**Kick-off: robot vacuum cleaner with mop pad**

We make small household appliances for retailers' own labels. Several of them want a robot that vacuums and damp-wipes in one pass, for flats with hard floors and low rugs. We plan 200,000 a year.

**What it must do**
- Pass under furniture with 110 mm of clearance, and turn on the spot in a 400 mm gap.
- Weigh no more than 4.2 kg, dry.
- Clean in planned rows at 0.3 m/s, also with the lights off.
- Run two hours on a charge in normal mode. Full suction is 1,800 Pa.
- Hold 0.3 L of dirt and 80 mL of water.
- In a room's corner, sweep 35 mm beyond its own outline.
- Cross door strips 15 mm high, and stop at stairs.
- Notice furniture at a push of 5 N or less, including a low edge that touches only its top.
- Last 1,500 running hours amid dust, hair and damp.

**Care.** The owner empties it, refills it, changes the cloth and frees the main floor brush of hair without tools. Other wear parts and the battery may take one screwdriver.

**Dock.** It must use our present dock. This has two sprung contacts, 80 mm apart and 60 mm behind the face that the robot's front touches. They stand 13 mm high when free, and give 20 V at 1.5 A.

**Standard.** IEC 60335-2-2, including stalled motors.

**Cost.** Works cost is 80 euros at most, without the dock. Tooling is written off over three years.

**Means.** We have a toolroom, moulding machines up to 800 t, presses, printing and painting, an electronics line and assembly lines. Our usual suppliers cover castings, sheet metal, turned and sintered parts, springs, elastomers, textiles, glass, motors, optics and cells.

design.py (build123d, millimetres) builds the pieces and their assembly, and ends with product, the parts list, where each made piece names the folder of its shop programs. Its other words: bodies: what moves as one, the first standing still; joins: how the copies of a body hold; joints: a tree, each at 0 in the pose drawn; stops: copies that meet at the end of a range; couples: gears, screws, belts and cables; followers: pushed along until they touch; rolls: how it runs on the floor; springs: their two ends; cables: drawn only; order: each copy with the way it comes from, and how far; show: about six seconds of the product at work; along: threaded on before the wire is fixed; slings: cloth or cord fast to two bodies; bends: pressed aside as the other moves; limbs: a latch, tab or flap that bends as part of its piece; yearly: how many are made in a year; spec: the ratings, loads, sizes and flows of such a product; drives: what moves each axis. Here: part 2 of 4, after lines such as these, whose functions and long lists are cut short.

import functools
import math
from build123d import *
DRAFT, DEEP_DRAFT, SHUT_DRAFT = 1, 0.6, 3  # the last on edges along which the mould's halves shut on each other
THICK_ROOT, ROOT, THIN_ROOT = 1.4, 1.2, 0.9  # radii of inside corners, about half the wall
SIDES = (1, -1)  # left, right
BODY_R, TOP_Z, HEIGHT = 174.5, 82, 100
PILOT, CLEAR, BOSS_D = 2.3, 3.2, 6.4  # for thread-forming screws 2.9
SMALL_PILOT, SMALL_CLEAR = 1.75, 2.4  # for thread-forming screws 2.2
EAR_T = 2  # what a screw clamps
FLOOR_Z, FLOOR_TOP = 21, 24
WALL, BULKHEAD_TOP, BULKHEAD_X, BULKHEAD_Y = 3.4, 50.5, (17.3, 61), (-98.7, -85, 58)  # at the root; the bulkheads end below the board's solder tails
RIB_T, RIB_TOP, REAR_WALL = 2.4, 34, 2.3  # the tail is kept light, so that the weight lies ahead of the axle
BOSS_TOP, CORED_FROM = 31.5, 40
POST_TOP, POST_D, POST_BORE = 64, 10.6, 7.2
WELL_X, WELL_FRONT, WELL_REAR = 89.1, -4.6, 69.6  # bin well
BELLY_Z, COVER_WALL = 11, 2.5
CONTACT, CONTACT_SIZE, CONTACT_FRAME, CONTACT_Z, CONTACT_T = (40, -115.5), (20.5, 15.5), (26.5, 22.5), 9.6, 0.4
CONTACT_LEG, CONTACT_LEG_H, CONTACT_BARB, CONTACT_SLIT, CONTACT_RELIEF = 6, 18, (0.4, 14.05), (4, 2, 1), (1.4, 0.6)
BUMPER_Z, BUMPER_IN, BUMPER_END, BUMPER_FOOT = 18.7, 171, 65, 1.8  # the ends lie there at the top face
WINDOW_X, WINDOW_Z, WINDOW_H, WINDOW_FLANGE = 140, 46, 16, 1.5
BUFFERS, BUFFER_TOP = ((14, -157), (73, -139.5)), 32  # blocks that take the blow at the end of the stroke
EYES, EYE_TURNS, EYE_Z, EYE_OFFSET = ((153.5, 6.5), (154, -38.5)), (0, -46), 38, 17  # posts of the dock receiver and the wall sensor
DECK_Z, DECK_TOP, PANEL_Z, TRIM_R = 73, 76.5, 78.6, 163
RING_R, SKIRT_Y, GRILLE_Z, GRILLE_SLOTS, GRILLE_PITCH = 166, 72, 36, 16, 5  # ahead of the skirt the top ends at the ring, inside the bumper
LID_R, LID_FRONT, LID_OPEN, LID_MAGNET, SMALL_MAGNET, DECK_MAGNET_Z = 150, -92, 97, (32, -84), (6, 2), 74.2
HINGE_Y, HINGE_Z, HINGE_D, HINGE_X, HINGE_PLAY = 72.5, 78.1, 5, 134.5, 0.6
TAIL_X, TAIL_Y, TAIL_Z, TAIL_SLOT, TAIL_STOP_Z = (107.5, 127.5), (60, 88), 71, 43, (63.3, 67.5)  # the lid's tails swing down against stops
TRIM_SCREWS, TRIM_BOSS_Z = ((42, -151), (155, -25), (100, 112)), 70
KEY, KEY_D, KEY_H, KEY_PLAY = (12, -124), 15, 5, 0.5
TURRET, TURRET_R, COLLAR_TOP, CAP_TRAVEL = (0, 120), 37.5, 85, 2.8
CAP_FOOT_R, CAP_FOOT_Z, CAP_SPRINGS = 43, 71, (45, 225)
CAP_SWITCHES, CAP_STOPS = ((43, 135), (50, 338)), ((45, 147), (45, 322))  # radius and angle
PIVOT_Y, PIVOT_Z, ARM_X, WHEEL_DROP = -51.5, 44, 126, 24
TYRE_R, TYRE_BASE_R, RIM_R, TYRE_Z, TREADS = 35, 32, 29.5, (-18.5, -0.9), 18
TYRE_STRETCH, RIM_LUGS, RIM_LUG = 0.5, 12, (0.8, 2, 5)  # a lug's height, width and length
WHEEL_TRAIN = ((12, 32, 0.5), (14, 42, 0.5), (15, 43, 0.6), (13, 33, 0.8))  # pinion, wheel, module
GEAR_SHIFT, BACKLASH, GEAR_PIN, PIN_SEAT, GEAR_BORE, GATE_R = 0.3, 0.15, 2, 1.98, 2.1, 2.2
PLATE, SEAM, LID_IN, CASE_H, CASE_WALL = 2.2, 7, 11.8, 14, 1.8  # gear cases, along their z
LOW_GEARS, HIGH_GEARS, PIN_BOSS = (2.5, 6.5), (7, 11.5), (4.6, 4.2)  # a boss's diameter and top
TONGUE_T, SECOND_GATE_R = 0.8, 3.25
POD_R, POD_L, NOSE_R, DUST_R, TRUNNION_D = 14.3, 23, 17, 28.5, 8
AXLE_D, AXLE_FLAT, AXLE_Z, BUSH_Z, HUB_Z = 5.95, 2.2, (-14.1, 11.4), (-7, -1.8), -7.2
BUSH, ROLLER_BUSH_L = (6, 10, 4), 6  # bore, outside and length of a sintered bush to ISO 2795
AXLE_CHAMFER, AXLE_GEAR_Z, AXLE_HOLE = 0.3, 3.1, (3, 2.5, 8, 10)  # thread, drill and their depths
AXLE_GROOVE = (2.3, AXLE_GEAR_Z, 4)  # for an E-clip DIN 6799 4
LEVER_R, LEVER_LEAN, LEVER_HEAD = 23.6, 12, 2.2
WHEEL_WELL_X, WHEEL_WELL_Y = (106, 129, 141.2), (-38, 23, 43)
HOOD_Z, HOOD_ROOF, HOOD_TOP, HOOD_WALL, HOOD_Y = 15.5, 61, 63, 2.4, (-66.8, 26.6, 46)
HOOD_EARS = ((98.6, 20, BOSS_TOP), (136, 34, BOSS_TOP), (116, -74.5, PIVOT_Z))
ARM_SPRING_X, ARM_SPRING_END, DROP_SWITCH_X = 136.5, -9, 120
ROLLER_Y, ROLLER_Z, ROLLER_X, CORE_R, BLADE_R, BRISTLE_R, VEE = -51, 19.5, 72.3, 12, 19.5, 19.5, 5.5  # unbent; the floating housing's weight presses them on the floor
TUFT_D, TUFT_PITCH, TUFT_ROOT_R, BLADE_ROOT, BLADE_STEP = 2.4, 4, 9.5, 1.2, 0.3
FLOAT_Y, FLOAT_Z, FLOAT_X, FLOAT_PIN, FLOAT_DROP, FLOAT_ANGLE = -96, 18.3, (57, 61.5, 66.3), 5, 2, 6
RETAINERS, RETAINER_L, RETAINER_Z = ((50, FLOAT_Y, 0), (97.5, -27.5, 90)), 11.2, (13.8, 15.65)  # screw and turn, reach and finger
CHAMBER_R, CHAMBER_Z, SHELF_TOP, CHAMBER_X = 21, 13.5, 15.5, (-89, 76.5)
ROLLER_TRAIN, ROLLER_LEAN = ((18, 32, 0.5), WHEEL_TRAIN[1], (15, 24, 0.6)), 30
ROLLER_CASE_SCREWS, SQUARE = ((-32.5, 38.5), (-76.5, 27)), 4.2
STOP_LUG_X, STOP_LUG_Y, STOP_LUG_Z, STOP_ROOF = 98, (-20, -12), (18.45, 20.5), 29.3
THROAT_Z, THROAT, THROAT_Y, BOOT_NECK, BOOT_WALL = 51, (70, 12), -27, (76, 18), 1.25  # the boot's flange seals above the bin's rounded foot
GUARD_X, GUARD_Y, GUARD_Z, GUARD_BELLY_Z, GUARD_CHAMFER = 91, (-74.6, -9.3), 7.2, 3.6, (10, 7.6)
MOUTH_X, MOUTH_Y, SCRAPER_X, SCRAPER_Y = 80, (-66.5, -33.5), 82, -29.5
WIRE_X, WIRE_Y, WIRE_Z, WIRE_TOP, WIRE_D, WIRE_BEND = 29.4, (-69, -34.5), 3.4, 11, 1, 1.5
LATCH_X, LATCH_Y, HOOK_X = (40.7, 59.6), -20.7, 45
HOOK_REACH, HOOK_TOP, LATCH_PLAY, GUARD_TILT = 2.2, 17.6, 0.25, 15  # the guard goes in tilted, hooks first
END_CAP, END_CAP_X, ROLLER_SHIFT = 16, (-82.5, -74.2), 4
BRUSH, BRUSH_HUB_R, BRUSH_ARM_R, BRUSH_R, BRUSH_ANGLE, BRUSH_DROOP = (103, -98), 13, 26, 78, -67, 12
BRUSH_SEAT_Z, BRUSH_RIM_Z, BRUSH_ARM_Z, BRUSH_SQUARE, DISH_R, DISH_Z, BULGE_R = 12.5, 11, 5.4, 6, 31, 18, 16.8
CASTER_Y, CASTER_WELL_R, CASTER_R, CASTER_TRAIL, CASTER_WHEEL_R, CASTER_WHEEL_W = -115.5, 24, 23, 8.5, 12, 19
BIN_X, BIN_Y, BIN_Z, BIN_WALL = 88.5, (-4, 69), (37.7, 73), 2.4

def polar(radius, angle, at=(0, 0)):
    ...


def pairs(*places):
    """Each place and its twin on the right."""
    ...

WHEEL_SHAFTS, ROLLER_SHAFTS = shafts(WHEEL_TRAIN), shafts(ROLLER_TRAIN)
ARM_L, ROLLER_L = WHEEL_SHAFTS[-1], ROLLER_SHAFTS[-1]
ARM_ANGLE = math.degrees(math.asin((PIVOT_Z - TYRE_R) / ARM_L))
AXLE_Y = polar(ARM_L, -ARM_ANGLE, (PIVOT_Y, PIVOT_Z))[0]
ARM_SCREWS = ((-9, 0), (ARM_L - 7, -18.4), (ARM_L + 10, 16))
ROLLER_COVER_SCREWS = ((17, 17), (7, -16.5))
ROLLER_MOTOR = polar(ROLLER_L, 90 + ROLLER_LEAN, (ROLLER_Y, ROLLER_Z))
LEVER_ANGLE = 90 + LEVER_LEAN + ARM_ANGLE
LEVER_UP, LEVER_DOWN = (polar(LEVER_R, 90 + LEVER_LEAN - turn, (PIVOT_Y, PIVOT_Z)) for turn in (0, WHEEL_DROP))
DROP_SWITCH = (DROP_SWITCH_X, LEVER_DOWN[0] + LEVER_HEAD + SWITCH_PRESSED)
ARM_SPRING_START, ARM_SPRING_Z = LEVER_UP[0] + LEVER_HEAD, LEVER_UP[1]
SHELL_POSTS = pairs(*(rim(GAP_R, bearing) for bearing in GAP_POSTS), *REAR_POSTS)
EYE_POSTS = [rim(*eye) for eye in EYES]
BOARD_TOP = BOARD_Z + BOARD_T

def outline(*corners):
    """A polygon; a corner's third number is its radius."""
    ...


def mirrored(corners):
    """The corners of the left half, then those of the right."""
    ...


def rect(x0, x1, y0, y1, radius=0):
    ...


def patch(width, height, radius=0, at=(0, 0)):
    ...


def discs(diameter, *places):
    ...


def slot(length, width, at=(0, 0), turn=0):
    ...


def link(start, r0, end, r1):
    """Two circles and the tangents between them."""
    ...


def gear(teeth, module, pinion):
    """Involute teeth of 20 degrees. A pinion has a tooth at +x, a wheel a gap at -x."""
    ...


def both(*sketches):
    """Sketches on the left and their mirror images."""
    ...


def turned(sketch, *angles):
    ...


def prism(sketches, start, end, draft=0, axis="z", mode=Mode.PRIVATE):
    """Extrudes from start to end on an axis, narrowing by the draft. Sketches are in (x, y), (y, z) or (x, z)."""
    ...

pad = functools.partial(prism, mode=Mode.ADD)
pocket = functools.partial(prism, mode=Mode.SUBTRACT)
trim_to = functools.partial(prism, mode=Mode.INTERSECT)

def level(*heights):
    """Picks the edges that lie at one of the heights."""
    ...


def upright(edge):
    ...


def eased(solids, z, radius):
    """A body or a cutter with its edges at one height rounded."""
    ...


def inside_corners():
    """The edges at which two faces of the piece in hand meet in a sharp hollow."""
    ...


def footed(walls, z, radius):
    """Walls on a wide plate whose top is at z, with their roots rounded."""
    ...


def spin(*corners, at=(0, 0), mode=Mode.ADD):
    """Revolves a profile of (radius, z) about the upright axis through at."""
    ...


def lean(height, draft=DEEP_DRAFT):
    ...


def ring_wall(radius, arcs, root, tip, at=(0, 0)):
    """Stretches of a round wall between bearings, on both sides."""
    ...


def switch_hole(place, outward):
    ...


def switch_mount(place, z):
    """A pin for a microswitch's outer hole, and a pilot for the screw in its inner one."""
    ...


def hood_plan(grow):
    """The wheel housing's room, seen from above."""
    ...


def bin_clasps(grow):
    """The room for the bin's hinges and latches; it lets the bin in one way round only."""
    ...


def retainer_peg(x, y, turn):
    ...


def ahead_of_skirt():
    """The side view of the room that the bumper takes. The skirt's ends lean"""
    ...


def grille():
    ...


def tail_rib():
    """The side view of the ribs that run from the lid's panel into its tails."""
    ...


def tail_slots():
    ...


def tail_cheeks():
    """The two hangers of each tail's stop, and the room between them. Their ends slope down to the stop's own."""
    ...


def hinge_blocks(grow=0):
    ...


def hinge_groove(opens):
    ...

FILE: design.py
def make_top_shell():
    shoulder = BODY_R - lean(DECK_Z - BUMPER_Z)
    with BuildPart() as shell:
        spin((TRIM_R + 2, DECK_Z), (shoulder - REAR_WALL, DECK_Z), (BODY_R - REAR_WALL, BUMPER_Z), (BODY_R, BUMPER_Z, 2), (shoulder - 0.05, TOP_Z, 6.2), (TRIM_R + 2, TOP_Z))
        pocket(ahead_of_skirt(), -200, 200, axis="x")
        hollow = spin((RING_R, DECK_Z), (RING_R + 0.2, TOP_Z - REAR_WALL, 1), (shoulder - REAR_WALL - 0.1, TOP_Z - REAR_WALL, 3.6), (shoulder - REAR_WALL, DECK_Z), mode=Mode.PRIVATE)
        add(hollow & prism(rect(-200, 200, SKIRT_Y + 3, 200), DECK_Z, TOP_Z, 2), mode=Mode.SUBTRACT)
        spin((0, DECK_Z), (RING_R, DECK_Z), (RING_R - 0.15, TOP_Z), (TRIM_R + 0.6, TOP_Z), (TRIM_R + 0.5, DECK_TOP), (0, DECK_TOP))
        pocket((discs(2 * TRIM_R - 6) & rect(-170, 170, TAIL_Y[1] + 4, 170)) - discs(15, *pairs(*TRIM_SCREWS)), DECK_TOP, DECK_Z + REAR_WALL)
        add(grille(), mode=Mode.SUBTRACT)
        ring_wall(TRIM_R + 2, [(-5, 50), (47, 100)], DECK_Z, BUFFER_TOP + 1)  # apron behind the bumper, open for the eyes
        pad(turned(rect(-1.4, 1.4, -TRIM_R, 24 - TRIM_R), 53, -53), DECK_Z, WINDOW_Z + 11, DEEP_DRAFT)
        pad(discs(BOSS_D + 0.4, *SHELL_POSTS), DECK_Z, POST_TOP, DRAFT)
        within = lambda edge: math.hypot(edge.center().X, edge.center().Y) < TRIM_R - 1
        fillet(inside_corners().filter_by(upright).filter_by(within).filter_by(lambda edge: edge.length > 5), THICK_ROOT + 0.2)
        fillet(inside_corners().filter_by(level(DECK_Z)).filter_by(within), THICK_ROOT)
        pocket([Pos(*post) * Rot(0, 0, turn) * patch(38, 18, 0, (-EYE_OFFSET, -11)) for post, turn in zip(EYE_POSTS, EYE_TURNS)], BUFFER_TOP, WINDOW_Z + 11, DRAFT)
        pocket(discs(PILOT, *SHELL_POSTS), POST_TOP, POST_TOP + 9)
        pocket(discs(SMALL_MAGNET[0] + 0.1, *pairs(LID_MAGNET)), DECK_TOP, DECK_MAGNET_Z)
        pad(discs(BOSS_D + 4.4, *pairs(*TRIM_SCREWS)), DECK_Z, TRIM_BOSS_Z - EAR_T, DRAFT)
        pocket(discs(BOSS_D + 0.6, *pairs(*TRIM_SCREWS)), DECK_TOP, TRIM_BOSS_Z, DRAFT)
        pocket(discs(CLEAR, *pairs(*TRIM_SCREWS)), TRIM_BOSS_Z, TRIM_BOSS_Z - EAR_T)
        pad([discs(8, at) for at in pairs(KEY)], DECK_Z, DECK_Z - 3)
        pocket([rect(-BIN_X - 0.8, BIN_X + 0.8, BIN_Y[0] - 0.8, BIN_Y[1] + 0.8, 4.5), discs(2 * TURRET_R + 0.8, TURRET)], DECK_Z, DECK_TOP)
        for notches in bin_clasps(0.8):
            pocket(notches, DECK_TOP, DECK_Z, DEEP_DRAFT)
        pocket(discs(4.4, *pairs(KEY)), DECK_TOP, DECK_Z - 3)
        # the lid's bearings, and slots for its tails with a stop across each
        (x0, x1), (low, high) = TAIL_X, TAIL_STOP_Z
        pad(hinge_blocks(), DECK_TOP, PANEL_Z - 0.1)
        add(tail_cheeks())
        add(tail_slots(), mode=Mode.SUBTRACT)
        opened = Pos(HINGE_Y, HINGE_Z) * Rot(0, 0, -LID_OPEN) * Pos(-HINGE_Y, -HINGE_Z) * tail_rib()
        for side in SIDES:
            pad(outline((HINGE_Y - 12, low), (HINGE_Y - 3, low), (HINGE_Y - 3, high), (HINGE_Y - 11.8, high)) - opened, side * (x0 - 1), side * (x1 + 1), axis="x")
            pocket(hinge_groove(1), side * x1, side * (HINGE_X + HINGE_PLAY), axis="x")
    return shell.part


def lid_plan(grow, rear):
    (x0, x1), (y0, y1) = TAIL_X, TAIL_Y
    panel = discs(2 * (LID_R + grow)) & rect(-170, 170, LID_FRONT - grow, rear)
    return panel - both(rect(x1 + grow, 170, y0 + 2.4 * grow, 100)) + both(rect(x0 - grow, x1 + grow, y0 - 10, y1 + 2 * grow))


def hinge_rooms():
    """The trim's pockets over the lid's bearings and trunnions."""
    grooves = prism(hinge_groove(-1), -HINGE_X - HINGE_PLAY, HINGE_X + HINGE_PLAY, axis="x") & prism(hinge_blocks(0.7), DECK_TOP, TOP_Z, SHUT_DRAFT + 1)
    return grooves + prism(hinge_blocks(0.7), DECK_TOP, PANEL_Z, SHUT_DRAFT + 1)


def make_top_trim():
    rear = HINGE_Y + lean(TOP_Z - HINGE_Z, LID_OPEN / 2) + 0.5  # clears the open lid
    with BuildPart() as trim:
        pad(discs(2 * TRIM_R), DECK_TOP, TOP_Z, DRAFT)
        pocket(discs(2 * TRIM_R - 3.2) - lid_plan(2, rear + 1.6), DECK_TOP, PANEL_Z)
        add(hinge_rooms(), mode=Mode.SUBTRACT)
        pocket(lid_plan(0.5, rear), TOP_Z, DECK_TOP, DRAFT)
        pocket(slot(36, 12, (0, LID_FRONT)), TOP_Z, DECK_TOP, DRAFT)  # finger notch
        spin((TURRET_R, PANEL_Z), (TURRET_R + 3, PANEL_Z), (TURRET_R + 3, TOP_Z), (TURRET_R + 1.8, COLLAR_TOP, 0.6), (TURRET_R, COLLAR_TOP), at=TURRET)
        pocket(discs(2 * TURRET_R + 0.6, TURRET), PANEL_Z, COLLAR_TOP, 2)
        pocket(discs(KEY_D + 0.5, *pairs(KEY)), PANEL_Z, TOP_Z)
        pad(discs(BOSS_D, *pairs(*TRIM_SCREWS)), PANEL_Z, TRIM_BOSS_Z, DRAFT)
        pocket(discs(PILOT, *pairs(*TRIM_SCREWS)), TRIM_BOSS_Z, PANEL_Z + 0.3)
    return trim.part


def make_lid():
    rear, (x0, x1) = HINGE_Y + 1, TAIL_X
    with BuildPart() as lid:
        pad(lid_plan(0, rear), HINGE_Z, TOP_Z)
        pad(lid_plan(0, rear) & rect(-170, 170, LID_FRONT - 1, HINGE_Y - 2), HINGE_Z, DECK_TOP)
        pocket(lid_plan(-1.4, rear + 1), DECK_TOP, PANEL_Z)
        pocket(rect(-17, 17, LID_FRONT - 1, LID_FRONT + 2), DECK_TOP, PANEL_Z)
        pad([rect(x - 0.6, x + 0.6, LID_FRONT + 0.5, HINGE_Y - 8) for x in (-100, -50, 50, 100)], PANEL_Z, DECK_TOP + 0.4)
        pad(discs(SMALL_MAGNET[0] + 3, *pairs(LID_MAGNET)) - discs(SMALL_MAGNET[0] + 0.1, *pairs(LID_MAGNET)), PANEL_Z, PANEL_Z - SMALL_MAGNET[1])  # two pairs of magnets hold it shut with about 8 N
        ribs = [rect(x - 0.9, x + 0.9, 0, TAIL_Y[1] - 0.1) for x in (x0 + 1, (x0 + x1) / 2, x1 - 1)]
        add(prism(both(rect(x0 + 1, x1 - 1, HINGE_Y - 0.9, HINGE_Y + 0.9) + ribs), PANEL_Z, TAIL_Z - 1, DEEP_DRAFT) & prism(tail_rib(), -LID_R, LID_R, axis="x"))
        for side in SIDES:
            pad(discs(HINGE_D, (HINGE_Y, HINGE_Z)), side * (x1 - 3), side * HINGE_X, axis="x")
    return lid.part


def make_button():
    foot, flange = BOARD_TOP + KEY_H, (DECK_TOP + 0.55, PANEL_Z - KEY_PLAY)
    with BuildPart() as button:
        spin((0, foot), (1.75, foot), (2, PANEL_Z + 0.9), (KEY_D / 2 - 1.5, PANEL_Z + 0.9), (KEY_D / 2 - 1.5, flange[0]), (KEY_D / 2 + 1.5, flange[0]), (KEY_D / 2 + 1.5, flange[1]),
             (KEY_D / 2, flange[1]), (KEY_D / 2 - 0.06, TOP_Z + 0.4, 0.6), (0, TOP_Z + 0.4))
    return button.part


def make_turret_cap():
    crown = TURRET_R - lean(HEIGHT - DECK_Z, 3)
    with BuildPart() as cap:
        spin((0, HEIGHT - 2), (crown - 2, HEIGHT - 2, 1), (TURRET_R - 2, CAP_FOOT_Z), (TURRET_R, CAP_FOOT_Z), (TURRET_R, DECK_Z), (crown, HEIGHT, 3), (0, HEIGHT))
        pocket(turned(rect(3, 50, 3, 50), 45, 135, 225, 315), CAP_FOOT_Z, HEIGHT - 6.5, 1.5)  # windows between four pillars
        pad(turned(rect(TURRET_R - 1, CAP_FOOT_R + 3.5, -3, 3), 45, 135, 225, 315), CAP_FOOT_Z, DECK_Z)
        for foot, stop, switch in zip((135, 315), CAP_STOPS, CAP_SWITCHES):  # toes over the stops and the switches
            pad(link(polar(CAP_FOOT_R, foot), 2.8, polar(*stop), 2.9) + link(polar(*stop), 2.8, polar(*switch), 2.7), CAP_FOOT_Z, DECK_Z)
        pocket(discs(3.3, *(polar(CAP_FOOT_R, angle) for angle in CAP_SPRINGS)), CAP_FOOT_Z, DECK_Z)
    return cap.part


def make_charging_pad():
    """Its two forked legs go up through the frame, and their barbs spring out over it."""
    half, t, leg = CONTACT_SIZE[0] / 2, CONTACT_T, CONTACT_LEG / 2
    with BuildPart() as contact:
        pad(outline(*mirrored([(half, CONTACT_LEG_H), (half, 0, 2 * t)])) - outline(*mirrored([(half - t, CONTACT_LEG_H + 1), (half - t, t, t)])), -leg - 1, leg + 1, axis="y")
        trim_to(outline(*mirrored([(leg, 0), (leg, CONTACT_BARB[1]), (leg + CONTACT_BARB[0], CONTACT_BARB[1]), (leg - 0.3, CONTACT_LEG_H)])), -half, half, axis="x")
        width, foot, radius = CONTACT_SLIT
        pocket(rect(-width / 2, width / 2, foot, CONTACT_LEG_H + 2, radius), -half, half, axis="x")
        pad(patch(*CONTACT_SIZE, 0.6) - both(rect(half - CONTACT_RELIEF[0], half + 1, -leg - CONTACT_RELIEF[1], leg + CONTACT_RELIEF[1])), 0, t)  # relieved beside the bends
    return contact.part


# ---------------------------------------------------------------- gears, which run in lithium grease on their pins
def compound_gear(large, small, pinion_down=False):
    """A wheel of one stage and the pinion of the next; the end toward the motor is hollow for the pin's boss."""
    depth = PIN_BOSS[1] + 0.3 - LOW_GEARS[0]
    with BuildPart() as wheel:
        pad(gear(*large[1:], False), *LOW_GEARS)
        pad(gear(small[0], small[2], True), LOW_GEARS[1], HIGH_GEARS[1])
        web = discs(large[2] * (large[1] - 3.1) - 3)
        pocket(web - discs(5.6) if pinion_down else web, LOW_GEARS[0], LOW_GEARS[0] + depth)
        if pinion_down:
            pocket(discs(PIN_BOSS[0] + 0.5), HIGH_GEARS[1], HIGH_GEARS[1] - depth)
        pocket(discs(GEAR_BORE), LOW_GEARS[0], HIGH_GEARS[1])
    return wheel.part


def make_first_gear():
    return compound_gear(*WHEEL_TRAIN[0:2])


def make_second_gear():
    """Lies the other way up, so that its wheel meets the first gear's pinion."""
    return compound_gear(*WHEEL_TRAIN[1:3], pinion_down=True)


def make_third_gear():
    return compound_gear(*WHEEL_TRAIN[2:4])


def axle_plan(grow):
    return discs(AXLE_D + 2 * grow) & patch(10, 2 * (AXLE_FLAT + grow))


def make_axle_gear():
    _, teeth, module = WHEEL_TRAIN[3]
    with BuildPart() as wheel:
        pad(gear(teeth, module, False), HIGH_GEARS[0], AXLE_Z[1])
        pocket(discs(module * teeth - 6) - discs(9.4), AXLE_Z[1], AXLE_Z[1] - 2.2)
        pad(discs(9.2), HIGH_GEARS[0], AXLE_GEAR_Z, DRAFT)
        pocket(axle_plan(0.05), AXLE_GEAR_Z, AXLE_Z[1] - 2.8, DEEP_DRAFT)
        pocket(axle_plan(-0.03), AXLE_Z[1] - 2.8, AXLE_Z[1])
    return wheel.part


def pinion(teeth, module, shaft):
    with BuildPart() as wheel:
        pad(gear(teeth, module, True), LOW_GEARS[0], LOW_GEARS[1] + 0.2)
        pocket(discs(shaft - 0.06), LOW_GEARS[0], LOW_GEARS[1] + 0.2)
    return wheel.part


def make_wheel_pinion():
    return pinion(WHEEL_TRAIN[0][0], WHEEL_TRAIN[0][2], 2)


def make_roller_pinion():
    return pinion(ROLLER_TRAIN[0][0], ROLLER_TRAIN[0][2], 2.3)


def make_roller_gear():
    """One with the shaft whose square end drives the roller."""
    square = ROLLER_X - CHAMBER_X[1]
    with BuildPart() as wheel:
        pad(gear(*ROLLER_TRAIN[2][1:], False), *LOW_GEARS)
        pad(discs(5.92), LOW_GEARS[0], square)
        pad(patch(SQUARE, SQUARE, 0.6), square, square - ROLLER_SHIFT + 0.3, DEEP_DRAFT)
        pocket(discs(2.4), LOW_GEARS[1], square - 1, DEEP_DRAFT)
    return wheel.part


# ---------------------------------------------------------------- wheel modules
def arm_plan(wall=0):
    return link((0, 0), POD_R + 0.2 - wall, (ARM_L, 0), NOSE_R - wall)


def arm_outside():
    return [arm_plan(), discs(7.4, ARM_SCREWS[1]), link((ARM_L + 4, 4), 10, ARM_SCREWS[2], 3.7)]


def lever_plan():
    return link(polar(POD_R - 1, LEVER_ANGLE), LEVER_HEAD - 0.2, polar(LEVER_R, LEVER_ANGLE), LEVER_HEAD)


def bush_seat(at, mouth, floor):
    """A taper that leads the bush in, then a straight press fit."""
    r, middle = BUSH[1] / 2, (mouth + floor) / 2
    spin((0, mouth), (r + 0.06, mouth), (r - 0.03, middle), (r - 0.03, floor), (0, floor), at=at, mode=Mode.SUBTRACT)


def gate_reliefs(pins, radius):
    """Rings round the pins, in which the gears' gate marks run."""
    return [discs(2 * radius + 1.2, (x, 0)) - discs(2 * radius - 1.2, (x, 0)) for x in pins]


def case_half(outside, plan, screws, pins, root=0):
    """The half of a gear case that carries the motor: rim with a tongue, screw bosses, and bosses that the pins are pressed into."""
    centres, (boss, top) = [(x, 0) for x in pins], PIN_BOSS
    pad(outside, 0, SEAM, DEEP_DRAFT)
    pad(plan(CASE_WALL - TONGUE_T) - discs(7.6, *screws), SEAM, SEAM + TONGUE_T, 3)
    room = prism(plan(CASE_WALL), SEAM + TONGUE_T, PLATE, DEEP_DRAFT)
    add(eased(room, PLATE, root) if root else room, mode=Mode.SUBTRACT)
    pad(discs(6, *screws), PLATE, SEAM, DEEP_DRAFT)
    pocket(discs(SMALL_PILOT + 0.05, *screws), SEAM, 1.5, DEEP_DRAFT)
    pad(discs(boss, *centres), PLATE, top)
    pocket(discs(PIN_SEAT, *centres), top, 1)
    pocket(discs(GEAR_PIN + 0.4, *centres), top, top - 0.4, 35)
    pocket(gate_reliefs(pins[1:2], SECOND_GATE_R), PLATE, PLATE - 0.4)


def cover_half(outside, plan, screws, pins):
    """The other half, with a rebate for the tongue and sunk screws."""
    centres = [(x, 0) for x in pins]
    pad(outside, SEAM, CASE_H, DEEP_DRAFT)
    pocket(plan(CASE_WALL), SEAM, LID_IN, DEEP_DRAFT)
    pocket(plan(CASE_WALL - TONGUE_T - 0.08), SEAM, SEAM + TONGUE_T + 0.15)
    pad(discs(7, *screws), LID_IN, SEAM, DEEP_DRAFT)
    pocket(discs(4.7, *screws), CASE_H, SEAM + EAR_T, DEEP_DRAFT)
    pocket(discs(SMALL_CLEAR, *screws), SEAM, SEAM + EAR_T)
    pocket(discs(GEAR_PIN + 0.1, *centres), LID_IN, CASE_H - 0.9)
    pocket(discs(GEAR_PIN + 0.7, *centres), LID_IN, LID_IN + 0.35, 45)
    pocket(gate_reliefs(pins[::2], GATE_R), LID_IN, LID_IN + 0.4)


@functools.cache
def make_left_gear_case():
    axle = (ARM_L, 0)
    with BuildPart() as case:
        case_half(arm_outside(), arm_plan, ARM_SCREWS, WHEEL_SHAFTS[1:-1], THIN_ROOT)
        foot = footed(prism(arm_outside(), 0, SEAM, DEEP_DRAFT), CASE_WALL, THIN_ROOT) - prism(arm_plan(1), 0, SEAM)
        add(foot & prism(discs(2 * DUST_R, axle), 0, SEAM - 2))  # a disc closes the wheel's hollow
        pad(discs(14.4, axle), 0, BUSH_Z[0], DRAFT)
        fillet(inside_corners().filter_by(level(0)), THIN_ROOT)
        pod = spin((0, 1), (POD_R + 2, 1), (POD_R + 2, 0), (POD_R, 0, THIN_ROOT), (POD_R - lean(POD_L, 0.55), -POD_L), (0, -POD_L), mode=Mode.PRIVATE)
        add(pod & prism(arm_plan(), 0, -POD_L))  # round the motor, and the arm's inner journal
        pad(lever_plan(), 0, -13, DEEP_DRAFT)  # trips the drop switch
        add(eased(prism(discs(25), -POD_L, 0, 0.55), 0, THIN_ROOT), mode=Mode.SUBTRACT)
        bush_seat(axle, BUSH_Z[0], BUSH_Z[0] + BUSH[2])
        bush_seat(axle, PLATE, BUSH_Z[1])
        pocket(discs(8, axle), BUSH_Z[0] + BUSH[2], BUSH_Z[1], 3)
        pocket([discs(6.5), discs(3.3, (0, 8.5), (0, -8.5))], 0, PLATE)  # face of a 370 motor
        pocket(discs(6, (0, 8.5), (0, -8.5)), PLATE, EAR_T)
    return case.part


@functools.cache
def make_left_gear_cover():
    with BuildPart() as cover:
        cover_half(arm_outside(), arm_plan, ARM_SCREWS, WHEEL_SHAFTS[1:-1])
        pad(lever_plan() - arm_plan(0.5), SEAM, CASE_H - 0.4, DEEP_DRAFT)  # the spring's lever
        eye, web = polar(LEVER_R, LEVER_ANGLE), ARM_SPRING_X - ARM_X  # thinned so that the spring's hook goes round it
        pocket(discs(6, eye), SEAM, web - 1)
        pocket(discs(6, eye), CASE_H, web + 1)
        pocket(discs(1.5, eye), SEAM, CASE_H)
        pad(discs(TRUNNION_D), CASE_H, CASE_H + 4, DEEP_DRAFT)
        pocket(discs(4), LID_IN, CASE_H + 2, DRAFT)
        pocket(discs(13, (ARM_L, 0)), CASE_H, CASE_H - 0.6, 30)
        pocket(discs(1.6, polar(9.5, -40, (ARM_L, 0))), CASE_H, CASE_H - 0.4)
        bevel = prism(outline((NOSE_R - 5, CASE_H), (NOSE_R + 1, CASE_H - 2), (NOSE_R + 1, CASE_H)), -NOSE_R, NOSE_R, axis="y")  # lets the nose slip back into its opening
        add(Pos(ARM_L, 0) * Rot(0, 0, -45) * bevel, mode=Mode.SUBTRACT)
    return cover.part


def hood_room():
    return eased(prism(hood_plan(0), HOOD_Z, HOOD_ROOF, DEEP_DRAFT), HOOD_ROOF, THIN_ROOT)


def hood_step():
    """Where the housing's walls step up to the chassis's halves of the bearings."""
    x = WHEEL_WELL_X[1] - 8
    return prism(outline((90, -90), (150, -90), (150, -41.4), (x, -41.4), (x, -30.8), (90, -30.8)), HOOD_Z - 1, PIVOT_Z, SHUT_DRAFT)


def hood_bearings():
    (x0, _, x2), pivot = WHEEL_WELL_X, (PIVOT_Y, PIVOT_Z)
    return prism(discs(2 * POD_R, pivot), x0 - 4, x0 + 2, axis="x") + prism(discs(TRUNNION_D + 0.3, pivot), x2 - 2, x2 + 4, axis="x")


def hook_window():
    return rect(ARM_SPRING_X - 2, ARM_SPRING_X + 2, ARM_SPRING_END + 3.45, ARM_SPRING_END + 6)


@functools.cache
def make_left_wheel_housing():
    (x0, x1, _), pivot = WHEEL_WELL_X, (PIVOT_Y, PIVOT_Z)
    stop = (ARM_X + SEAM + 2, AXLE_Y - 1.5)
    with BuildPart() as housing:
        pad(hood_plan(HOOD_WALL), BOSS_TOP, HOOD_TOP, DEEP_DRAFT)
        pad(hood_plan(HOOD_WALL), BOSS_TOP, HOOD_Z, DEEP_DRAFT)
        add(eased(prism(rect(x0 - 1.1, x1 + 1.5, AXLE_Y - 28, AXLE_Y + 28, 4), HOOD_TOP, DECK_Z - 0.4, DRAFT), DECK_Z - 0.4, THIN_ROOT + 2))  # over the tyre
        fillet(inside_corners().filter_by(level(HOOD_TOP)), THIN_ROOT)
        for x, y, z in HOOD_EARS:
            toward = (min(max(x, x0 + 5), x1 - 5), max(y, HOOD_Y[0] + 5)) if x < x1 else (x, HOOD_Y[1] - 5)
            pad(link((x, y), 4.2, toward, 6), z, z + EAR_T)
        add(hood_room(), mode=Mode.SUBTRACT)
        add(eased(prism(rect(x0 + 0.7, x1 - 0.6, AXLE_Y - 26, AXLE_Y + 26, 2), HOOD_ROOF - 2, DECK_Z - 2.3, DRAFT), DECK_Z - 2.3, THIN_ROOT), mode=Mode.SUBTRACT)
        add([hood_step(), hood_bearings()], mode=Mode.SUBTRACT)
        pocket(rect(x1 - 8, 150, -50, 60), HOOD_Z - 1, FLOOR_Z + 0.2, DRAFT)
        pad(discs(10, HOOD_EARS[2]), PIVOT_Z, PIVOT_Z + EAR_T)  # a collar on the boss nearest the pivot lines up the bearings' halves
        pad(discs(10, HOOD_EARS[2]) - discs(BOSS_D + 1.15, HOOD_EARS[2]), PIVOT_Z, PIVOT_Z - 1.8)
        pocket(discs(CLEAR, *HOOD_EARS), BOSS_TOP, PIVOT_Z + EAR_T)
        # the stop that the loaded arm lies against
        pad(discs(8.4, stop), HOOD_ROOF, TYRE_R + NOSE_R - 1, DRAFT)
        pocket(Pos(*pivot) * Rot(0, 0, -ARM_ANGLE) * arm_plan(), stop[0] - 4.5, stop[0] + 4.5, axis="x")
        pocket(discs(4.6, stop), HOOD_TOP, TYRE_R + NOSE_R + 2.5, DRAFT)
        # slots for the two levers; the outer one's end stops the drop, and its sides keep tyre and gear cover off the walls
        end = PIVOT_Y + lean(HOOD_TOP - PIVOT_Z, WHEEL_DROP - LEVER_LEAN) + LEVER_HEAD - 0.1
        pocket([rect(ARM_X - 14, ARM_X + 1, LEVER_UP[0] - 3.2, end + 0.6), rect(ARM_X + SEAM - 0.3, ARM_X + CASE_H - 0.1, LEVER_UP[0] - 3.2, end)], HOOD_ROOF - 1, HOOD_TOP)
        pad(discs(4.6, switch_hole(DROP_SWITCH, -1)), HOOD_ROOF, HOOD_TOP - 6, DRAFT)
        switch_mount(DROP_SWITCH, HOOD_TOP)
        # the spring's hook, over a window for its mould
        pad(rect(ARM_SPRING_X - 2, ARM_SPRING_X + 2, ARM_SPRING_END, ARM_SPRING_END + 3.6), HOOD_TOP, ARM_SPRING_Z + 3.5, DEEP_DRAFT)
        pad(rect(ARM_SPRING_X - 1.5, ARM_SPRING_X + 1.5, ARM_SPRING_END + 3, ARM_SPRING_END + 5.4), ARM_SPRING_Z + 1.5, ARM_SPRING_Z + 3.5)
        pocket(hook_window(), HOOD_ROOF, ARM_SPRING_Z + 1.5)
    return housing.part


def right_hand(left, plane):
    with BuildPart() as right:
        add(left)
        mirror(about=plane, mode=Mode.REPLACE)
    return right.part


def make_right_gear_case():
    return right_hand(make_left_gear_case(), Plane.XY)


def make_right_gear_cover():
    return right_hand(make_left_gear_cover(), Plane.XY)


def make_right_wheel_housing():
    return right_hand(make_left_wheel_housing(), Plane.YZ)


def make_axle():
    (z0, z1), (thread, drill, tapped_to, drilled_to) = AXLE_Z, AXLE_HOLE
    with BuildPart() as axle:
        pad(discs(AXLE_D), z0, z1)
        chamfer(axle.edges().filter_by(GeomType.CIRCLE), AXLE_CHAMFER)
        for start, end in ((z0, HUB_Z), (AXLE_GEAR_Z, z1)):
            pocket(turned(rect(-4, 4, AXLE_FLAT, 4), 0, 180), start, end)
        pocket(discs(AXLE_D + 1) - discs(AXLE_GROOVE[2]), *AXLE_GROOVE[:2])
        pocket(discs(thread), z0, z0 + tapped_to)  # M3
        spin((0, z0), (drill / 2, z0), (drill / 2, z0 + drilled_to), (0, z0 + drilled_to + lean(drill / 2, 31)), mode=Mode.SUBTRACT)
    return axle.part


def rim_lugs():
    """They key the tyre against torque and side thrust"""
    (height, width, length), middle = RIM_LUG, sum(TYRE_Z) / 2
    lug = rect(RIM_R - 1, RIM_R + height, -width / 2, width / 2)
    return [prism(turned(lug, *range(0, 360, 360 // RIM_LUGS)), middle, middle + side * length / 2, DRAFT) for side in SIDES]


def make_wheel():
    z0, z1 = TYRE_Z
    with BuildPart() as wheel:
        spin((1.65, z0 + 2.4), (3.3, z0 + 2.4), (3.4, z0), (RIM_R - 0.1, z0, 0.6), (RIM_R, (z0 + z1) / 2), (RIM_R - 0.1, z1), (RIM_R - 1.9, z1), (RIM_R - 2.1, z0 + 2.2, 1),
             (5.6, z0 + 2.2), (5.4, HUB_Z), (1.65, HUB_Z))
        pad(turned(rect(5, RIM_R - 1.5, -0.7, 0.7), *range(0, 360, 45)), z0 + 2.2, HUB_Z - 3, DEEP_DRAFT)
        pocket(axle_plan(-0.03), HUB_Z, AXLE_Z[0])  # pressed on the flats
        pocket(axle_plan(0.3), HUB_Z, HUB_Z - 0.6, 30)
        add(rim_lugs())
    return wheel.part


def make_tyre():
    """A door strip's edge sinks between its bars, and the next bar lands on the strip."""
    z0, z1 = TYRE_Z
    with BuildPart() as tyre:
        spin((RIM_R - TYRE_STRETCH, z0), (TYRE_BASE_R, z0), (TYRE_BASE_R, z1), (RIM_R - TYRE_STRETCH, z1))
        bar = prism(rect(-2.3, 2.3, z0, z1), TYRE_BASE_R - 0.5, TYRE_R + 0.5, axis="x")
        add([Rot(0, 0, k * 360 / TREADS) * bar for k in range(TREADS)])
        spin((RIM_R - 1, z0), (TYRE_R - 0.7, z0), (TYRE_R, z0 + 4.5), (TYRE_R, z1 - 4.5), (TYRE_R - 0.7, z1), (RIM_R - 1, z1), mode=Mode.INTERSECT)
        add(rim_lugs(), mode=Mode.SUBTRACT)
    return tyre.part


# ---------------------------------------------------------------- roller module
ROLLER_CASE = Plane((CHAMBER_X[1], *ROLLER_MOTOR), (0, *polar(1, ROLLER_LEAN - 90)), (1, 0, 0)).location

def chamber_plan(radius, low=CHAMBER_Z):
    return link((ROLLER_Y, ROLLER_Z), radius, (ROLLER_Y, ROLLER_Z - 30), radius + 0.5) & rect(-90, 0, low, 60)


def throat_opening():
    return prism(patch(*THROAT, 3, (0, THROAT_Z)), THROAT_Y - 3.2, THROAT_Y + 0.5, axis="y")


def case_pilots():
    return prism(discs(PILOT, *ROLLER_CASE_SCREWS), CHAMBER_X[1], CHAMBER_X[1] - 8.5, axis="x")


def housing_notches():
    """Windows for the guard's hooks, and a corner that clears the side brush's dish."""
    x0, front = CHAMBER_X[0], ROLLER_Y - CHAMBER_R - 1
    windows = prism(both(rect(HOOK_X - 4.5, HOOK_X + 4.5, GUARD_Y[0] - 0.25, front + 2)), CHAMBER_Z, SHELF_TOP + 4, SHUT_DRAFT)
    return windows + prism(outline((x0 - 2, front + 6.3), (x0 - 2, front - 3), (x0 + 10.3, front - 3)), CHAMBER_Z, CHAMBER_Z + 3.6, SHUT_DRAFT)


def make_roller_housing():
    (x0, x1), front, rear = CHAMBER_X, ROLLER_Y - CHAMBER_R - 1, ROLLER_Y + CHAMBER_R + 1
    with BuildPart() as housing:
        pad(chamber_plan(CHAMBER_R + 2), x0, x1, axis="x")
        cored = rect(-90, 0, ROLLER_CASE_SCREWS[1][1] - 2.8, 60) + rect(front - 1.6, 0, CHAMBER_Z, 60)
        pad([link(at, 3, (at[0], 0), 3.6) & cored for at in ROLLER_CASE_SCREWS], x1 - 10, x1, axis="x")
        trim_to(rect(x0, x1 + 5, -100, 0), CHAMBER_Z, 60, DRAFT)
        add(eased(prism(rect(-THROAT[0] / 2 - 5, THROAT[0] / 2 + 5, ROLLER_Y - 1, THROAT_Y + 0.4, 4), CHAMBER_Z, THROAT_Z + 11, DEEP_DRAFT), THROAT_Z + 11, THIN_ROOT + 2))
        fillet(inside_corners().filter_by(lambda edge: abs(edge.center().X) < THROAT[0] / 2 + 6), ROOT)
        # shelf for the latches, ribbed and cranked stop lugs, ledge for the hooks, and the float's arms with their pins
        pad([rect(x0 + 0.5, x1 - 0.5, rear, GUARD_Y[1]), rect(1 - GUARD_X, GUARD_X - 1, *STOP_LUG_Y), rect(-FLOAT_X[2], FLOAT_X[2], GUARD_Y[0] - 4.4, front)], CHAMBER_Z, SHELF_TOP)
        fillet(inside_corners().filter_by(level(SHELF_TOP)), THIN_ROOT)
        pad(both(rect(LATCH_X[0] + 11, GUARD_X - 1, sum(STOP_LUG_Y) / 2 - 1, sum(STOP_LUG_Y) / 2 + 1)), SHELF_TOP, FLOAT_Z, DRAFT)
        (low, high), lugs = STOP_LUG_Z, rect(-STOP_LUG_X - 1, STOP_LUG_X + 1, *STOP_LUG_Y)
        crank = outline((GUARD_X - 2.7, CHAMBER_Z), (GUARD_X - lean(low - CHAMBER_Z, SHUT_DRAFT), CHAMBER_Z), (GUARD_X, low), (STOP_LUG_X, low), (STOP_LUG_X, high), (GUARD_X - 2.4, high))
        add(prism(both(crank), STOP_LUG_Y[0] - 1, STOP_LUG_Y[1] + 1, axis="y") & prism(lugs, CHAMBER_Z, high, DRAFT))
        pad(both(rect(*FLOAT_X[1:], FLOAT_Y, front)), FLOAT_Z - FLOAT_PIN / 2, FLOAT_Z)
        pad(both(rect(*FLOAT_X[1:], GUARD_Y[0] - 4.4, front)), SHELF_TOP, FLOAT_Z - FLOAT_PIN / 2)
        for side in SIDES:
            pad(discs(FLOAT_PIN, (FLOAT_Y, FLOAT_Z)), side * FLOAT_X[0], side * FLOAT_X[2], axis="x")
        add(prism(chamber_plan(CHAMBER_R, 10), x0, x1, axis="x") & prism(rect(x0 + 2, x1 + 5, -100, 0), CHAMBER_Z, 60, DRAFT), mode=Mode.SUBTRACT)
        fillet(inside_corners().filter_by(lambda edge: edge.center().X < x0 + 3 and abs(edge.center().Y - ROLLER_Y) < CHAMBER_R + 0.5), THIN_ROOT)
        add(eased(prism(rect(-THROAT[0] / 2 - 3, THROAT[0] / 2 + 3, ROLLER_Y + 1, THROAT_Y - 1.6, 2), CHAMBER_Z, THROAT_Z + 9, DEEP_DRAFT), THROAT_Z + 9, THIN_ROOT), mode=Mode.SUBTRACT)
        # seat of the roller's end cap
        half = END_CAP / 2 + 0.15
        reach = END_CAP_X[1] - ROLLER_SHIFT
        cheeks = [rect(x0 + 1, reach, ROLLER_Y + side * (half - 0.2), ROLLER_Y + side * (half + 1.9)) for side in SIDES]
        seat = [prism(cheeks, ROLLER_Z + CHAMBER_R + 2, CHAMBER_Z + 2, DEEP_DRAFT), prism(rect(x0 + 1, reach, ROLLER_Y - 0.9, ROLLER_Y + 0.9), ROLLER_Z + CHAMBER_R + 2, ROLLER_Z + half, DEEP_DRAFT)]
        add([rib & prism(chamber_plan(CHAMBER_R + 1), x0 + 1, x1, axis="x") for rib in seat])
        fillet(inside_corners().filter_by(lambda edge: edge.center().X < reach - 0.5 and abs(edge.center().Y - ROLLER_Y) < half + 2.5 and edge.length > 2.5), 0.6)
        # the latches' windows; their rear ends take the floor's drag, and keep the guard's hooks on the ledge
        hairpin_back = LATCH_MIDDLE + LATCH_W / 2 - lean(CHAMBER_Z - THUMB_TOP, SHUT_DRAFT)
        pocket(both(rect(LATCH_X[0] - 1.2, LATCH_X[0] + 7.1, LATCH_Y + 0.7, hairpin_back + LATCH_PLAY)), CHAMBER_Z, SHELF_TOP)
        add([housing_notches(), throat_opening(), case_pilots()], mode=Mode.SUBTRACT)
    return housing.part


def retainer_taper():
    ear = FLOOR_Z - EAR_T
    return prism(rect(0, RETAINER_L + lean(ear - RETAINER_Z[1], SHUT_DRAFT), -4, 4), ear, RETAINER_Z[0], SHUT_DRAFT)


def make_float_retainer():
    """Screwed under the floor, its finger closes a bearing of the roller housing, or is the stop that a lug sinks to."""
    (low, high), riser = RETAINER_Z, retainer_peg(0, 0, 0)[0]
    with BuildPart() as retainer:
        pad(discs(8) + rect(0, riser + 1.1, -4, 4) - discs(CLEAR), FLOOR_Z - EAR_T, FLOOR_Z)
        section = outline((riser - 1.1, FLOOR_Z - EAR_T), (riser + 1.1, FLOOR_Z - EAR_T), (riser + 1.15, high), (RETAINER_L, high), (RETAINER_L, low), (riser - 1, low))
        add(prism(section, -4, 4, axis="y") & retainer_taper())
        pad(discs(2, (riser, 0)), FLOOR_Z, FLOOR_Z + 1.8)  # keeps it from turning
    return retainer.part


def roller_case_plan(wall=0):
    middle = (ROLLER_SHAFTS[2], 0)
    return link((0, 0), 14 - wall, middle, 13.3 - wall) + link(middle, 13.2 - wall, (ROLLER_L, 0), 10 - wall)


def roller_case_outside():
    return roller_case_plan() + [link((x, y * 0.6), 5, (x, y), 3.7) for x, y in ROLLER_COVER_SCREWS]


def make_roller_gear_case():
    shaft = (ROLLER_L, 0)
    local = ROLLER_CASE.inverse() * Pos(CHAMBER_X[1], 0, 0) * Plane.YZ.location
    with BuildPart() as case:
        case_half(roller_case_outside(), roller_case_plan, ROLLER_COVER_SCREWS, ROLLER_SHAFTS[1:-1])
        end_wall = chamber_plan(CHAMBER_R + 2) + [link(at, 4, (ROLLER_Y, ROLLER_Z + 6), 10) for at in ROLLER_CASE_SCREWS]
        pad(local * end_wall - roller_case_plan(1), 0, EAR_T)
        pocket(local * discs(CLEAR, *ROLLER_CASE_SCREWS), 0, EAR_T)
        pad(discs(14, shaft), 0, PLATE - ROLLER_BUSH_L, DRAFT)
        bush_seat(shaft, PLATE, PLATE - ROLLER_BUSH_L)
        pocket([discs(10.1), discs(2.8, (0, 8), (0, -8))], 0, PLATE)  # face of a 385 motor
        pocket(discs(5.4, (0, 8), (0, -8)), PLATE, EAR_T)
    return case.part


def make_roller_gear_cover():
    with BuildPart() as cover:
        cover_half(roller_case_outside(), roller_case_plan, ROLLER_COVER_SCREWS, ROLLER_SHAFTS[1:-1])
        pocket(discs(4), LID_IN, LID_IN + 0.8)  # clears the motor's shaft
        pad(rect(ROLLER_L + 2, ROLLER_L + 4, -1.5, 1.5), LID_IN, LOW_GEARS[1] + 0.3, DRAFT)  # keeps the roller gear in its bush
    return cover.part


def vee(width, length=ROLLER_X - 1.3):
    """A strip along the roller that points forward at its middle."""
    return outline(*((x, y + side * width / 2) for side in SIDES for x, y in ((-side * length, VEE), (0, -VEE), (side * length, VEE))))


def roller_bore():
    return prism(discs(18.6), -ROLLER_X + 3, ROLLER_X - 3, 0.55, "x") + prism(discs(18.6), -ROLLER_X, -ROLLER_X + 3, 0, "x") - prism(discs(9), ROLLER_X - 2, ROLLER_X - 6, DRAFT, "x")


def roller_socket():
    return prism(Rot(0, 0, ROLLER_LEAN) * patch(SQUARE + 0.2, SQUARE + 0.2, 0.4), ROLLER_X, ROLLER_X - 6, 0, "x")


def blade_slot(reach):
    return prism(vee(3, ROLLER_X - 0.9), 0, -reach) - prism(discs(2 * (CORE_R - BLADE_ROOT)), -ROLLER_X, ROLLER_X, axis="x")


def blade_roots():
    """The feet of the two blades, and two rings that tie them round the core under the guard's wires."""
    rings = [prism(discs(2 * CORE_R + 4) - discs(2 * (CORE_R - BLADE_ROOT) + 0.6), x - 2, x + 2, axis="x") for x in (WIRE_X, -WIRE_X)]
    return Part() + [*(Rot(angle, 0, 0) * blade_slot(CORE_R + 1) for angle in (90, 270)), *rings]


def tuft_places():
    """Along a V on the core's underside, with gaps for the guard's wires."""
    length = ROLLER_X - 1.3
    along = [k * TUFT_PITCH for k in range(-17, 18) if abs(abs(k * TUFT_PITCH) - WIRE_X) > 4]
    return [(x, VEE * (2 * abs(x) / length - 1)) for x in along]


def roller_tube(outside, inside):
    return prism(discs(2 * outside) - discs(2 * inside), -ROLLER_X, ROLLER_X, axis="x")


def tuft_roots(inside):
    return prism(discs(TUFT_D, *tuft_places()), -CORE_R - 2, 0, DRAFT) & roller_tube(CORE_R + 1, inside)


def make_roller_core():
    holes = tuft_roots(7.5)
    with BuildPart() as core:
        pad(discs(2 * CORE_R), -ROLLER_X, ROLLER_X, axis="x")
        add([blade_roots(), roller_bore(), roller_socket()], mode=Mode.SUBTRACT)
        add([Rot(angle, 0, 0) * holes for angle in (0, 180)], mode=Mode.SUBTRACT)
    return core.part


def make_roller_blade():
    """Both blades, moulded over the core."""
    with BuildPart() as blade:
        add(blade_roots())
        trim_to(discs(2 * (CORE_R + BLADE_STEP)), -ROLLER_X, ROLLER_X, axis="x")
        fin = prism(vee(1.6), 0, -BLADE_R - 1) & roller_tube(BLADE_R, CORE_R - BLADE_ROOT / 2)
        add([Rot(angle, 0, 0) * fin for angle in (90, 270)])
        for x in (WIRE_X, -WIRE_X):  # notches for the guard's wires
            pocket(discs(2 * BLADE_R + 2) - discs(2 * BLADE_R - 9), x - 3.2, x + 3.2, axis="x")
    return blade.part


def make_bristle_row():
    with BuildPart() as row:
        add(tuft_roots(TUFT_ROOT_R))
        add(prism(vee(1.2), 0, -CORE_R - 2) & roller_tube(CORE_R + 0.9, CORE_R + 0.5))
        add(prism(discs(TUFT_PITCH - 0.2, *tuft_places()), -BRISTLE_R - 0.5, -TUFT_ROOT_R, 2) & roller_tube(BRISTLE_R, CORE_R + 0.7))
    return row.part


def make_roller_plug():
    with BuildPart() as plug:
        spin((0, -7.5), (2.6, -7.5), (2.9, -7.1), (2.95, -1.5), (CORE_R + 0.5, -1.5), (CORE_R + 0.5, 0), (9.25, 0), (9.25, 2.6), (9, 3), (7.6, 3), (7.6, 0.3), (1.3, 0.3), (1.2, -6), (0, -6))
    return plug.part


def make_roller_end_cap():
    length = END_CAP_X[1] - END_CAP_X[0]
    with BuildPart() as cap:
        pad(patch(END_CAP, END_CAP, 2), 0, length, DEEP_DRAFT)
        pocket(patch(END_CAP - 3.2, END_CAP - 3.2, 1), 0, length - 2, DEEP_DRAFT)
        pad(discs(9.6), length - 2, 0, DEEP_DRAFT)
        pocket(discs(6.1), 0, length)
    return cap.part


def boot_form(wall, reach=0):
    """The bellows' outside, or with a wall its bore: rings of (y, growth over the throat)."""
    neck = (BOOT_NECK[1] - THROAT[1]) / 2
    rings = ((THROAT_Y - 3.3 - reach, 0.15), (THROAT_Y + 1.2, 0.15), (-22, 4.5), (-18.6, 1), (-15.2, 4.8), (-12, 0.6), (WELL_FRONT - WALL - 0.3, neck), (BIN_Y[0] + 0.5 + reach, neck))
    sections = [Plane.XZ.offset(-y).location * patch(THROAT[0] + 2 * (by - wall), THROAT[1] + 2 * (by - wall), 3 + by - wall, (0, THROAT_Z)).face() for y, by in rings]
    return loft(sections, ruled=True, mode=Mode.PRIVATE)


def make_boot():
    """A bellows of soft rubber, 35 Shore A and about 0.8 thick in its folds, so that the roller floats."""
    with BuildPart() as boot:
        add(boot_form(0))
        pad(patch(THROAT[0] + 3.6, THROAT[1] + 3.6, 4.8, (0, THROAT_Z)), THROAT_Y - 3.3, THROAT_Y - 2.15, axis="y")  # a bead that buttons behind the throat's wall
        pad(patch(BOOT_NECK[0] + 10, BOOT_NECK[1] + 6, 7, (0, THROAT_Z)), WELL_FRONT - 0.3, BIN_Y[0] + 0.5, axis="y")
        add(boot_form(BOOT_WALL, 1), mode=Mode.SUBTRACT)
    return boot.part


def guard_plan(wall=0):
    (front, rear), (cut_x, cut_y) = GUARD_Y, GUARD_CHAMFER
    return outline(*mirrored([(GUARD_X - cut_x - wall / 3, front + wall), (GUARD_X - wall, front + cut_y + wall / 2), (GUARD_X - wall, rear - wall)]))


def guard_room():
    """The guard's hollow, with room for the bristles and a notch for the gear case."""
    (front, rear), (lip, heel), floor = GUARD_Y, MOUTH_Y, GUARD_Z + 2
    side_view = outline((front, BELLY_Z + 1.7), (lip, floor), (rear, floor), (rear, 15), (front, 15))
    room = prism(side_view, -95, 95, axis="x") & prism(guard_plan(1.8), CHAMBER_Z + 1, GUARD_Z, DEEP_DRAFT)
    room = room.fillet(THIN_ROOT, room.edges().filter_by(lambda edge: not upright(edge) and edge.center().Z < CHAMBER_Z and edge.center().Y > front + 2.5 and (edge.length < 100 or edge.center().Y > heel)))
    sweep = prism(discs(2 * BRISTLE_R + 1, (ROLLER_Y, ROLLER_Z)), -MOUTH_X, MOUTH_X, axis="x") & prism(rect(5.5 - MOUTH_X, MOUTH_X - 5.5, -90, 0), 15, GUARD_Z - 1, SHUT_DRAFT)
    return room + sweep + prism(rect(GUARD_X - 4, 95, lip + 0.8, heel - 0.8), CHAMBER_Z, floor, SHUT_DRAFT)


LATCH_MIDDLE, LATCH_W, LATCH_ROOT_Z, THUMB_TOP, BARB_W = -15.5, 6.8, 9.8, 6.4, 3
HAIRPIN_INSIDE, BARB = ((5.3, 4.2), (4.95, 16), (4.3, 23.7), (1.9, 23.7), (1.6, 9)), ((7, 15.8), (7.85, 16.35))


def latch_width():
    plan, back, top = patch(2 * GUARD_X, LATCH_W, 0, (0, LATCH_MIDDLE)), LATCH_MIDDLE + LATCH_W / 2, 26
    lead_in = prism(outline((back, top - 9), (back, top), (back - 1.9, top)), -GUARD_X, GUARD_X, axis="x")  # for the guard's swing
    return prism(plan, THUMB_TOP, top, SHUT_DRAFT) + prism(plan, THUMB_TOP, GUARD_BELLY_Z, SHUT_DRAFT) - lead_in


def barb_window():
    spare = lean(BARB[1][1] - THUMB_TOP, SHUT_DRAFT)
    return rect(LATCH_X[0] + 5, LATCH_X[0] + BARB[1][0] + spare, LATCH_MIDDLE - BARB_W / 2 - spare, LATCH_MIDDLE + BARB_W / 2 + spare)


def latch_openings():
    return both(rect(LATCH_X[0] + 1.65, LATCH_X[0] + 11.5, LATCH_Y + 1, GUARD_Y[1] - 2))


def make_roller_guard():
    (front, rear), (lip, heel), (root, reach) = GUARD_Y, MOUTH_Y, LATCH_X
    with BuildPart() as guard:
        pad(guard_plan(), CHAMBER_Z, GUARD_BELLY_Z, DEEP_DRAFT)
        for side in SIDES:  # side rails
            pocket(outline((side * (SCRAPER_X - 0.5), GUARD_BELLY_Z), (side * (SCRAPER_X + 1.5), GUARD_Z), (side * 95, GUARD_Z), (side * 95, GUARD_BELLY_Z)), front - 1, rear + 1, axis="y")
        pocket(outline((front - 1, BELLY_Z), (lip, GUARD_Z - 0.9), (lip + 4, GUARD_Z), (SCRAPER_Y - 0.1, GUARD_Z, THIN_ROOT), (SCRAPER_Y, GUARD_BELLY_Z), (front - 1, GUARD_BELLY_Z)), -95, 95, axis="x")
        pad(both(patch(5, 5, 0, (WIRE_X, WIRE_Y[0]))), BELLY_Z, WIRE_Z + 1.6, 4)  # blocks for the wires
        add(guard_room(), mode=Mode.SUBTRACT)
        pocket(rect(-SCRAPER_X + 2, SCRAPER_X - 2, SCRAPER_Y + 2, rear - 2.1), GUARD_Z + 3, GUARD_BELLY_Z + 2, DRAFT)
        pad(both(rect(root - 1.8, reach + 1.8, LATCH_Y - 1.8, rear - 0.5)), GUARD_BELLY_Z + 1.5, LATCH_ROOT_Z, DRAFT)  # round the finger pockets
        fillet(inside_corners().filter_by(level(GUARD_BELLY_Z + 2)), THIN_ROOT)
        # the mouth, with a saddle at each end
        pocket(rect(-MOUTH_X, MOUTH_X, lip, heel) - [slot(24, 11, (side * (MOUTH_X + 1), ROLLER_Y), 90) for side in SIDES], GUARD_Z + 2, GUARD_BELLY_Z)
        pad(patch(5, 12, 0, (END_CAP_X[0] + 2.8, ROLLER_Y)), GUARD_Z + 2, ROLLER_Z - END_CAP / 2 - 0.1)  # under the end cap
        pad(patch(2.2, 10, 0, (END_CAP_X[0] - 1.3, ROLLER_Y)), GUARD_Z + 2, ROLLER_Z, DEEP_DRAFT)  # behind it
        for y, foot in zip(WIRE_Y, (WIRE_Z + 2, GUARD_Z)):  # posts for the wires
            pad(both(patch(3.6, 3.6, 0, (WIRE_X, y))), foot, BELLY_Z + 1.5, DRAFT)
        pocket(discs(WIRE_D + 0.05, *pairs(*((WIRE_X, y) for y in WIRE_Y))), WIRE_Z, WIRE_TOP + 0.3)
        # latches: a finger pocket, and a hairpin spring with a barb and a thumb pad; the barb slopes, because it sinks as the hairpin closes
        pocket(both(rect(root, reach, LATCH_Y, rear + 1)), GUARD_BELLY_Z, GUARD_Z + 0.8, 6)
        pocket(latch_openings(), GUARD_Z, LATCH_ROOT_Z)
        hairpin = outline(*((root + x, z) for x, z in ((0, 9), (0.4, 24), (1.3, 25.5), (4.9, 25.5), (5.8, 24), (6.6, 19.5), (6.85, 4.2), *HAIRPIN_INSIDE)))
        add(prism(both(hairpin), LATCH_Y, rear, axis="y") & latch_width())
        barb = outline(*((root + x, z) for x, z in ((6.2, 4.2), (6.87, 4.2), *BARB, (7.85, 16.9), (6.2, 21))))
        pad(both(barb), LATCH_MIDDLE - BARB_W / 2, LATCH_MIDDLE + BARB_W / 2, axis="y")
        thumb = outline(*((root + x, LATCH_MIDDLE + y, radius) for x, y, radius in ((6, -3.2, 0), (10.2, -3.2, 1.2), (10.2, 3.2, 1.2), (6, 3.2, 0))))
        pad(both(thumb - barb_window()), 4.2, THUMB_TOP)  # with a window for the barb's mould
        # hooks at the front
        hook = outline((front + 1.3, CHAMBER_Z), (front + 1.2, HOOK_TOP), (front - 0.4, HOOK_TOP), (front - HOOK_REACH, HOOK_TOP - 1), (front - HOOK_REACH, SHELF_TOP + 0.1), (front, SHELF_TOP + 0.1), (front, CHAMBER_Z))
        for side in SIDES:
            pad(hook, side * (HOOK_X - 3.5), side * (HOOK_X + 3.5), axis="x")
    return guard.part


def make_guard_wire():
    with BuildPart() as wire:
        with BuildLine() as path:
            FilletPolyline(*((0, y, z) for y, z in ((WIRE_Y[0], WIRE_TOP), (WIRE_Y[0], WIRE_Z), (WIRE_Y[1], WIRE_Z), (WIRE_Y[1], WIRE_TOP))), radius=WIRE_BEND)
        with BuildSketch(Plane((0, WIRE_Y[0], WIRE_TOP))):
            Circle(WIRE_D / 2)
        sweep(path=path.line)
    return wire.part


SCRAPER = ((SCRAPER_Y - 0.1, GUARD_Z - THIN_ROOT), (SCRAPER_Y - 0.1 - THIN_ROOT, GUARD_Z), (MOUTH_Y[1] + 0.1, GUARD_Z), (MOUTH_Y[1] + 0.1, 4.4), (-32.6, 3.6), (-33.2, 0), (-32.4, 0), (-31.2, 3.6), (SCRAPER_Y - 0.1, 3.6))


def make_scraper():
    with BuildPart() as scraper:
        pad(outline(*SCRAPER), -SCRAPER_X, SCRAPER_X, axis="x")
    return scraper.part


# ---------------------------------------------------------------- side brushes and caster
def brush_arm(r0, r1, low, high):
    """The side view of an arm from r0 to r1, between two heights over its underside."""
    z = lambda r: BRUSH_ARM_Z + lean(BRUSH_ARM_R - r, BRUSH_DROOP)
    return outline((r0, z(r0) + low), (r1, z(r1) + low), (r1, z(r1) + high), (r0, z(r0) + high))


def make_side_brush_hub():
    r, seat = BRUSH_HUB_R, BRUSH_SEAT_Z
    with BuildPart() as hub:
        spin((1.65, seat - 1.5), (3.4, seat - 1.5), (3.6, 7.8), (6.5, 7.8, 1), (r, BRUSH_RIM_Z), (r - 0.2, FLOOR_Z - 0.6), (r - 1.8, FLOOR_Z - 0.6), (r - 2, 12), (6.4, 10), (5.4, 10), (5.2, DISH_Z), (1.65, DISH_Z))
        pocket(patch(BRUSH_SQUARE + 0.25, BRUSH_SQUARE + 0.25, 0.6), DISH_Z, seat, DEEP_DRAFT)
        arm = prism(brush_arm(8, 17, 0, 3), -2, 2, axis="y") + prism(brush_arm(16, BRUSH_ARM_R, 0, 3), -2.8, 2.8, axis="y")
        add(turned(arm + prism(brush_arm(16, BRUSH_ARM_R, 2, 3.9), -2.8, 2.8, axis="y") - make_brush_tuft(), 0, 120, 240))  # moulded round the tufts
        pad(turned(rect(r - 1, r + 1, -0.5, 0.5), 60, 180, 300), BRUSH_RIM_Z, DISH_Z + 1, DEEP_DRAFT)
    return hub.part


def tuft_line(root, over):
    """The side view of a tuft from a radius to its tip, so far over its underside."""
    z = lambda r: BRUSH_ARM_Z + 1.2 + lean(BRUSH_ARM_R - r, BRUSH_DROOP) + over
    return [(root, z(root)), (50, z(50), 100), (BRUSH_R, min(over, 1.6))]


@functools.cache
def make_brush_tuft():
    root, flare, strands = 17.6, BRUSH_ARM_R + 1, 6
    edge = lambda r, k: (r, (k / strands - 0.5) * (3.1 + 5.9 * (r - flare) / (BRUSH_R - flare)))
    with BuildPart() as tuft:
        pad(outline(*tuft_line(root, 0), *tuft_line(root, 1.7)[::-1]), -5, 5, axis="y")
        trim_to(outline((root, -1.55), edge(flare, 0), edge(BRUSH_R, 0), edge(BRUSH_R, strands), edge(flare, strands), (root, 1.55)), 0, 12)
        pocket([outline(edge(40 + 6 * (k % 2), k), edge(BRUSH_R + 1, k - 0.16), edge(BRUSH_R + 1, k + 0.16)) for k in range(1, strands)], 0, 12)
    return tuft.part


def caster_pin_holes(side):
    return prism(discs(2.95, (CASTER_TRAIL, CASTER_WHEEL_R)), side * (CASTER_WHEEL_W / 2), side * (CASTER_R + 2), axis="x")
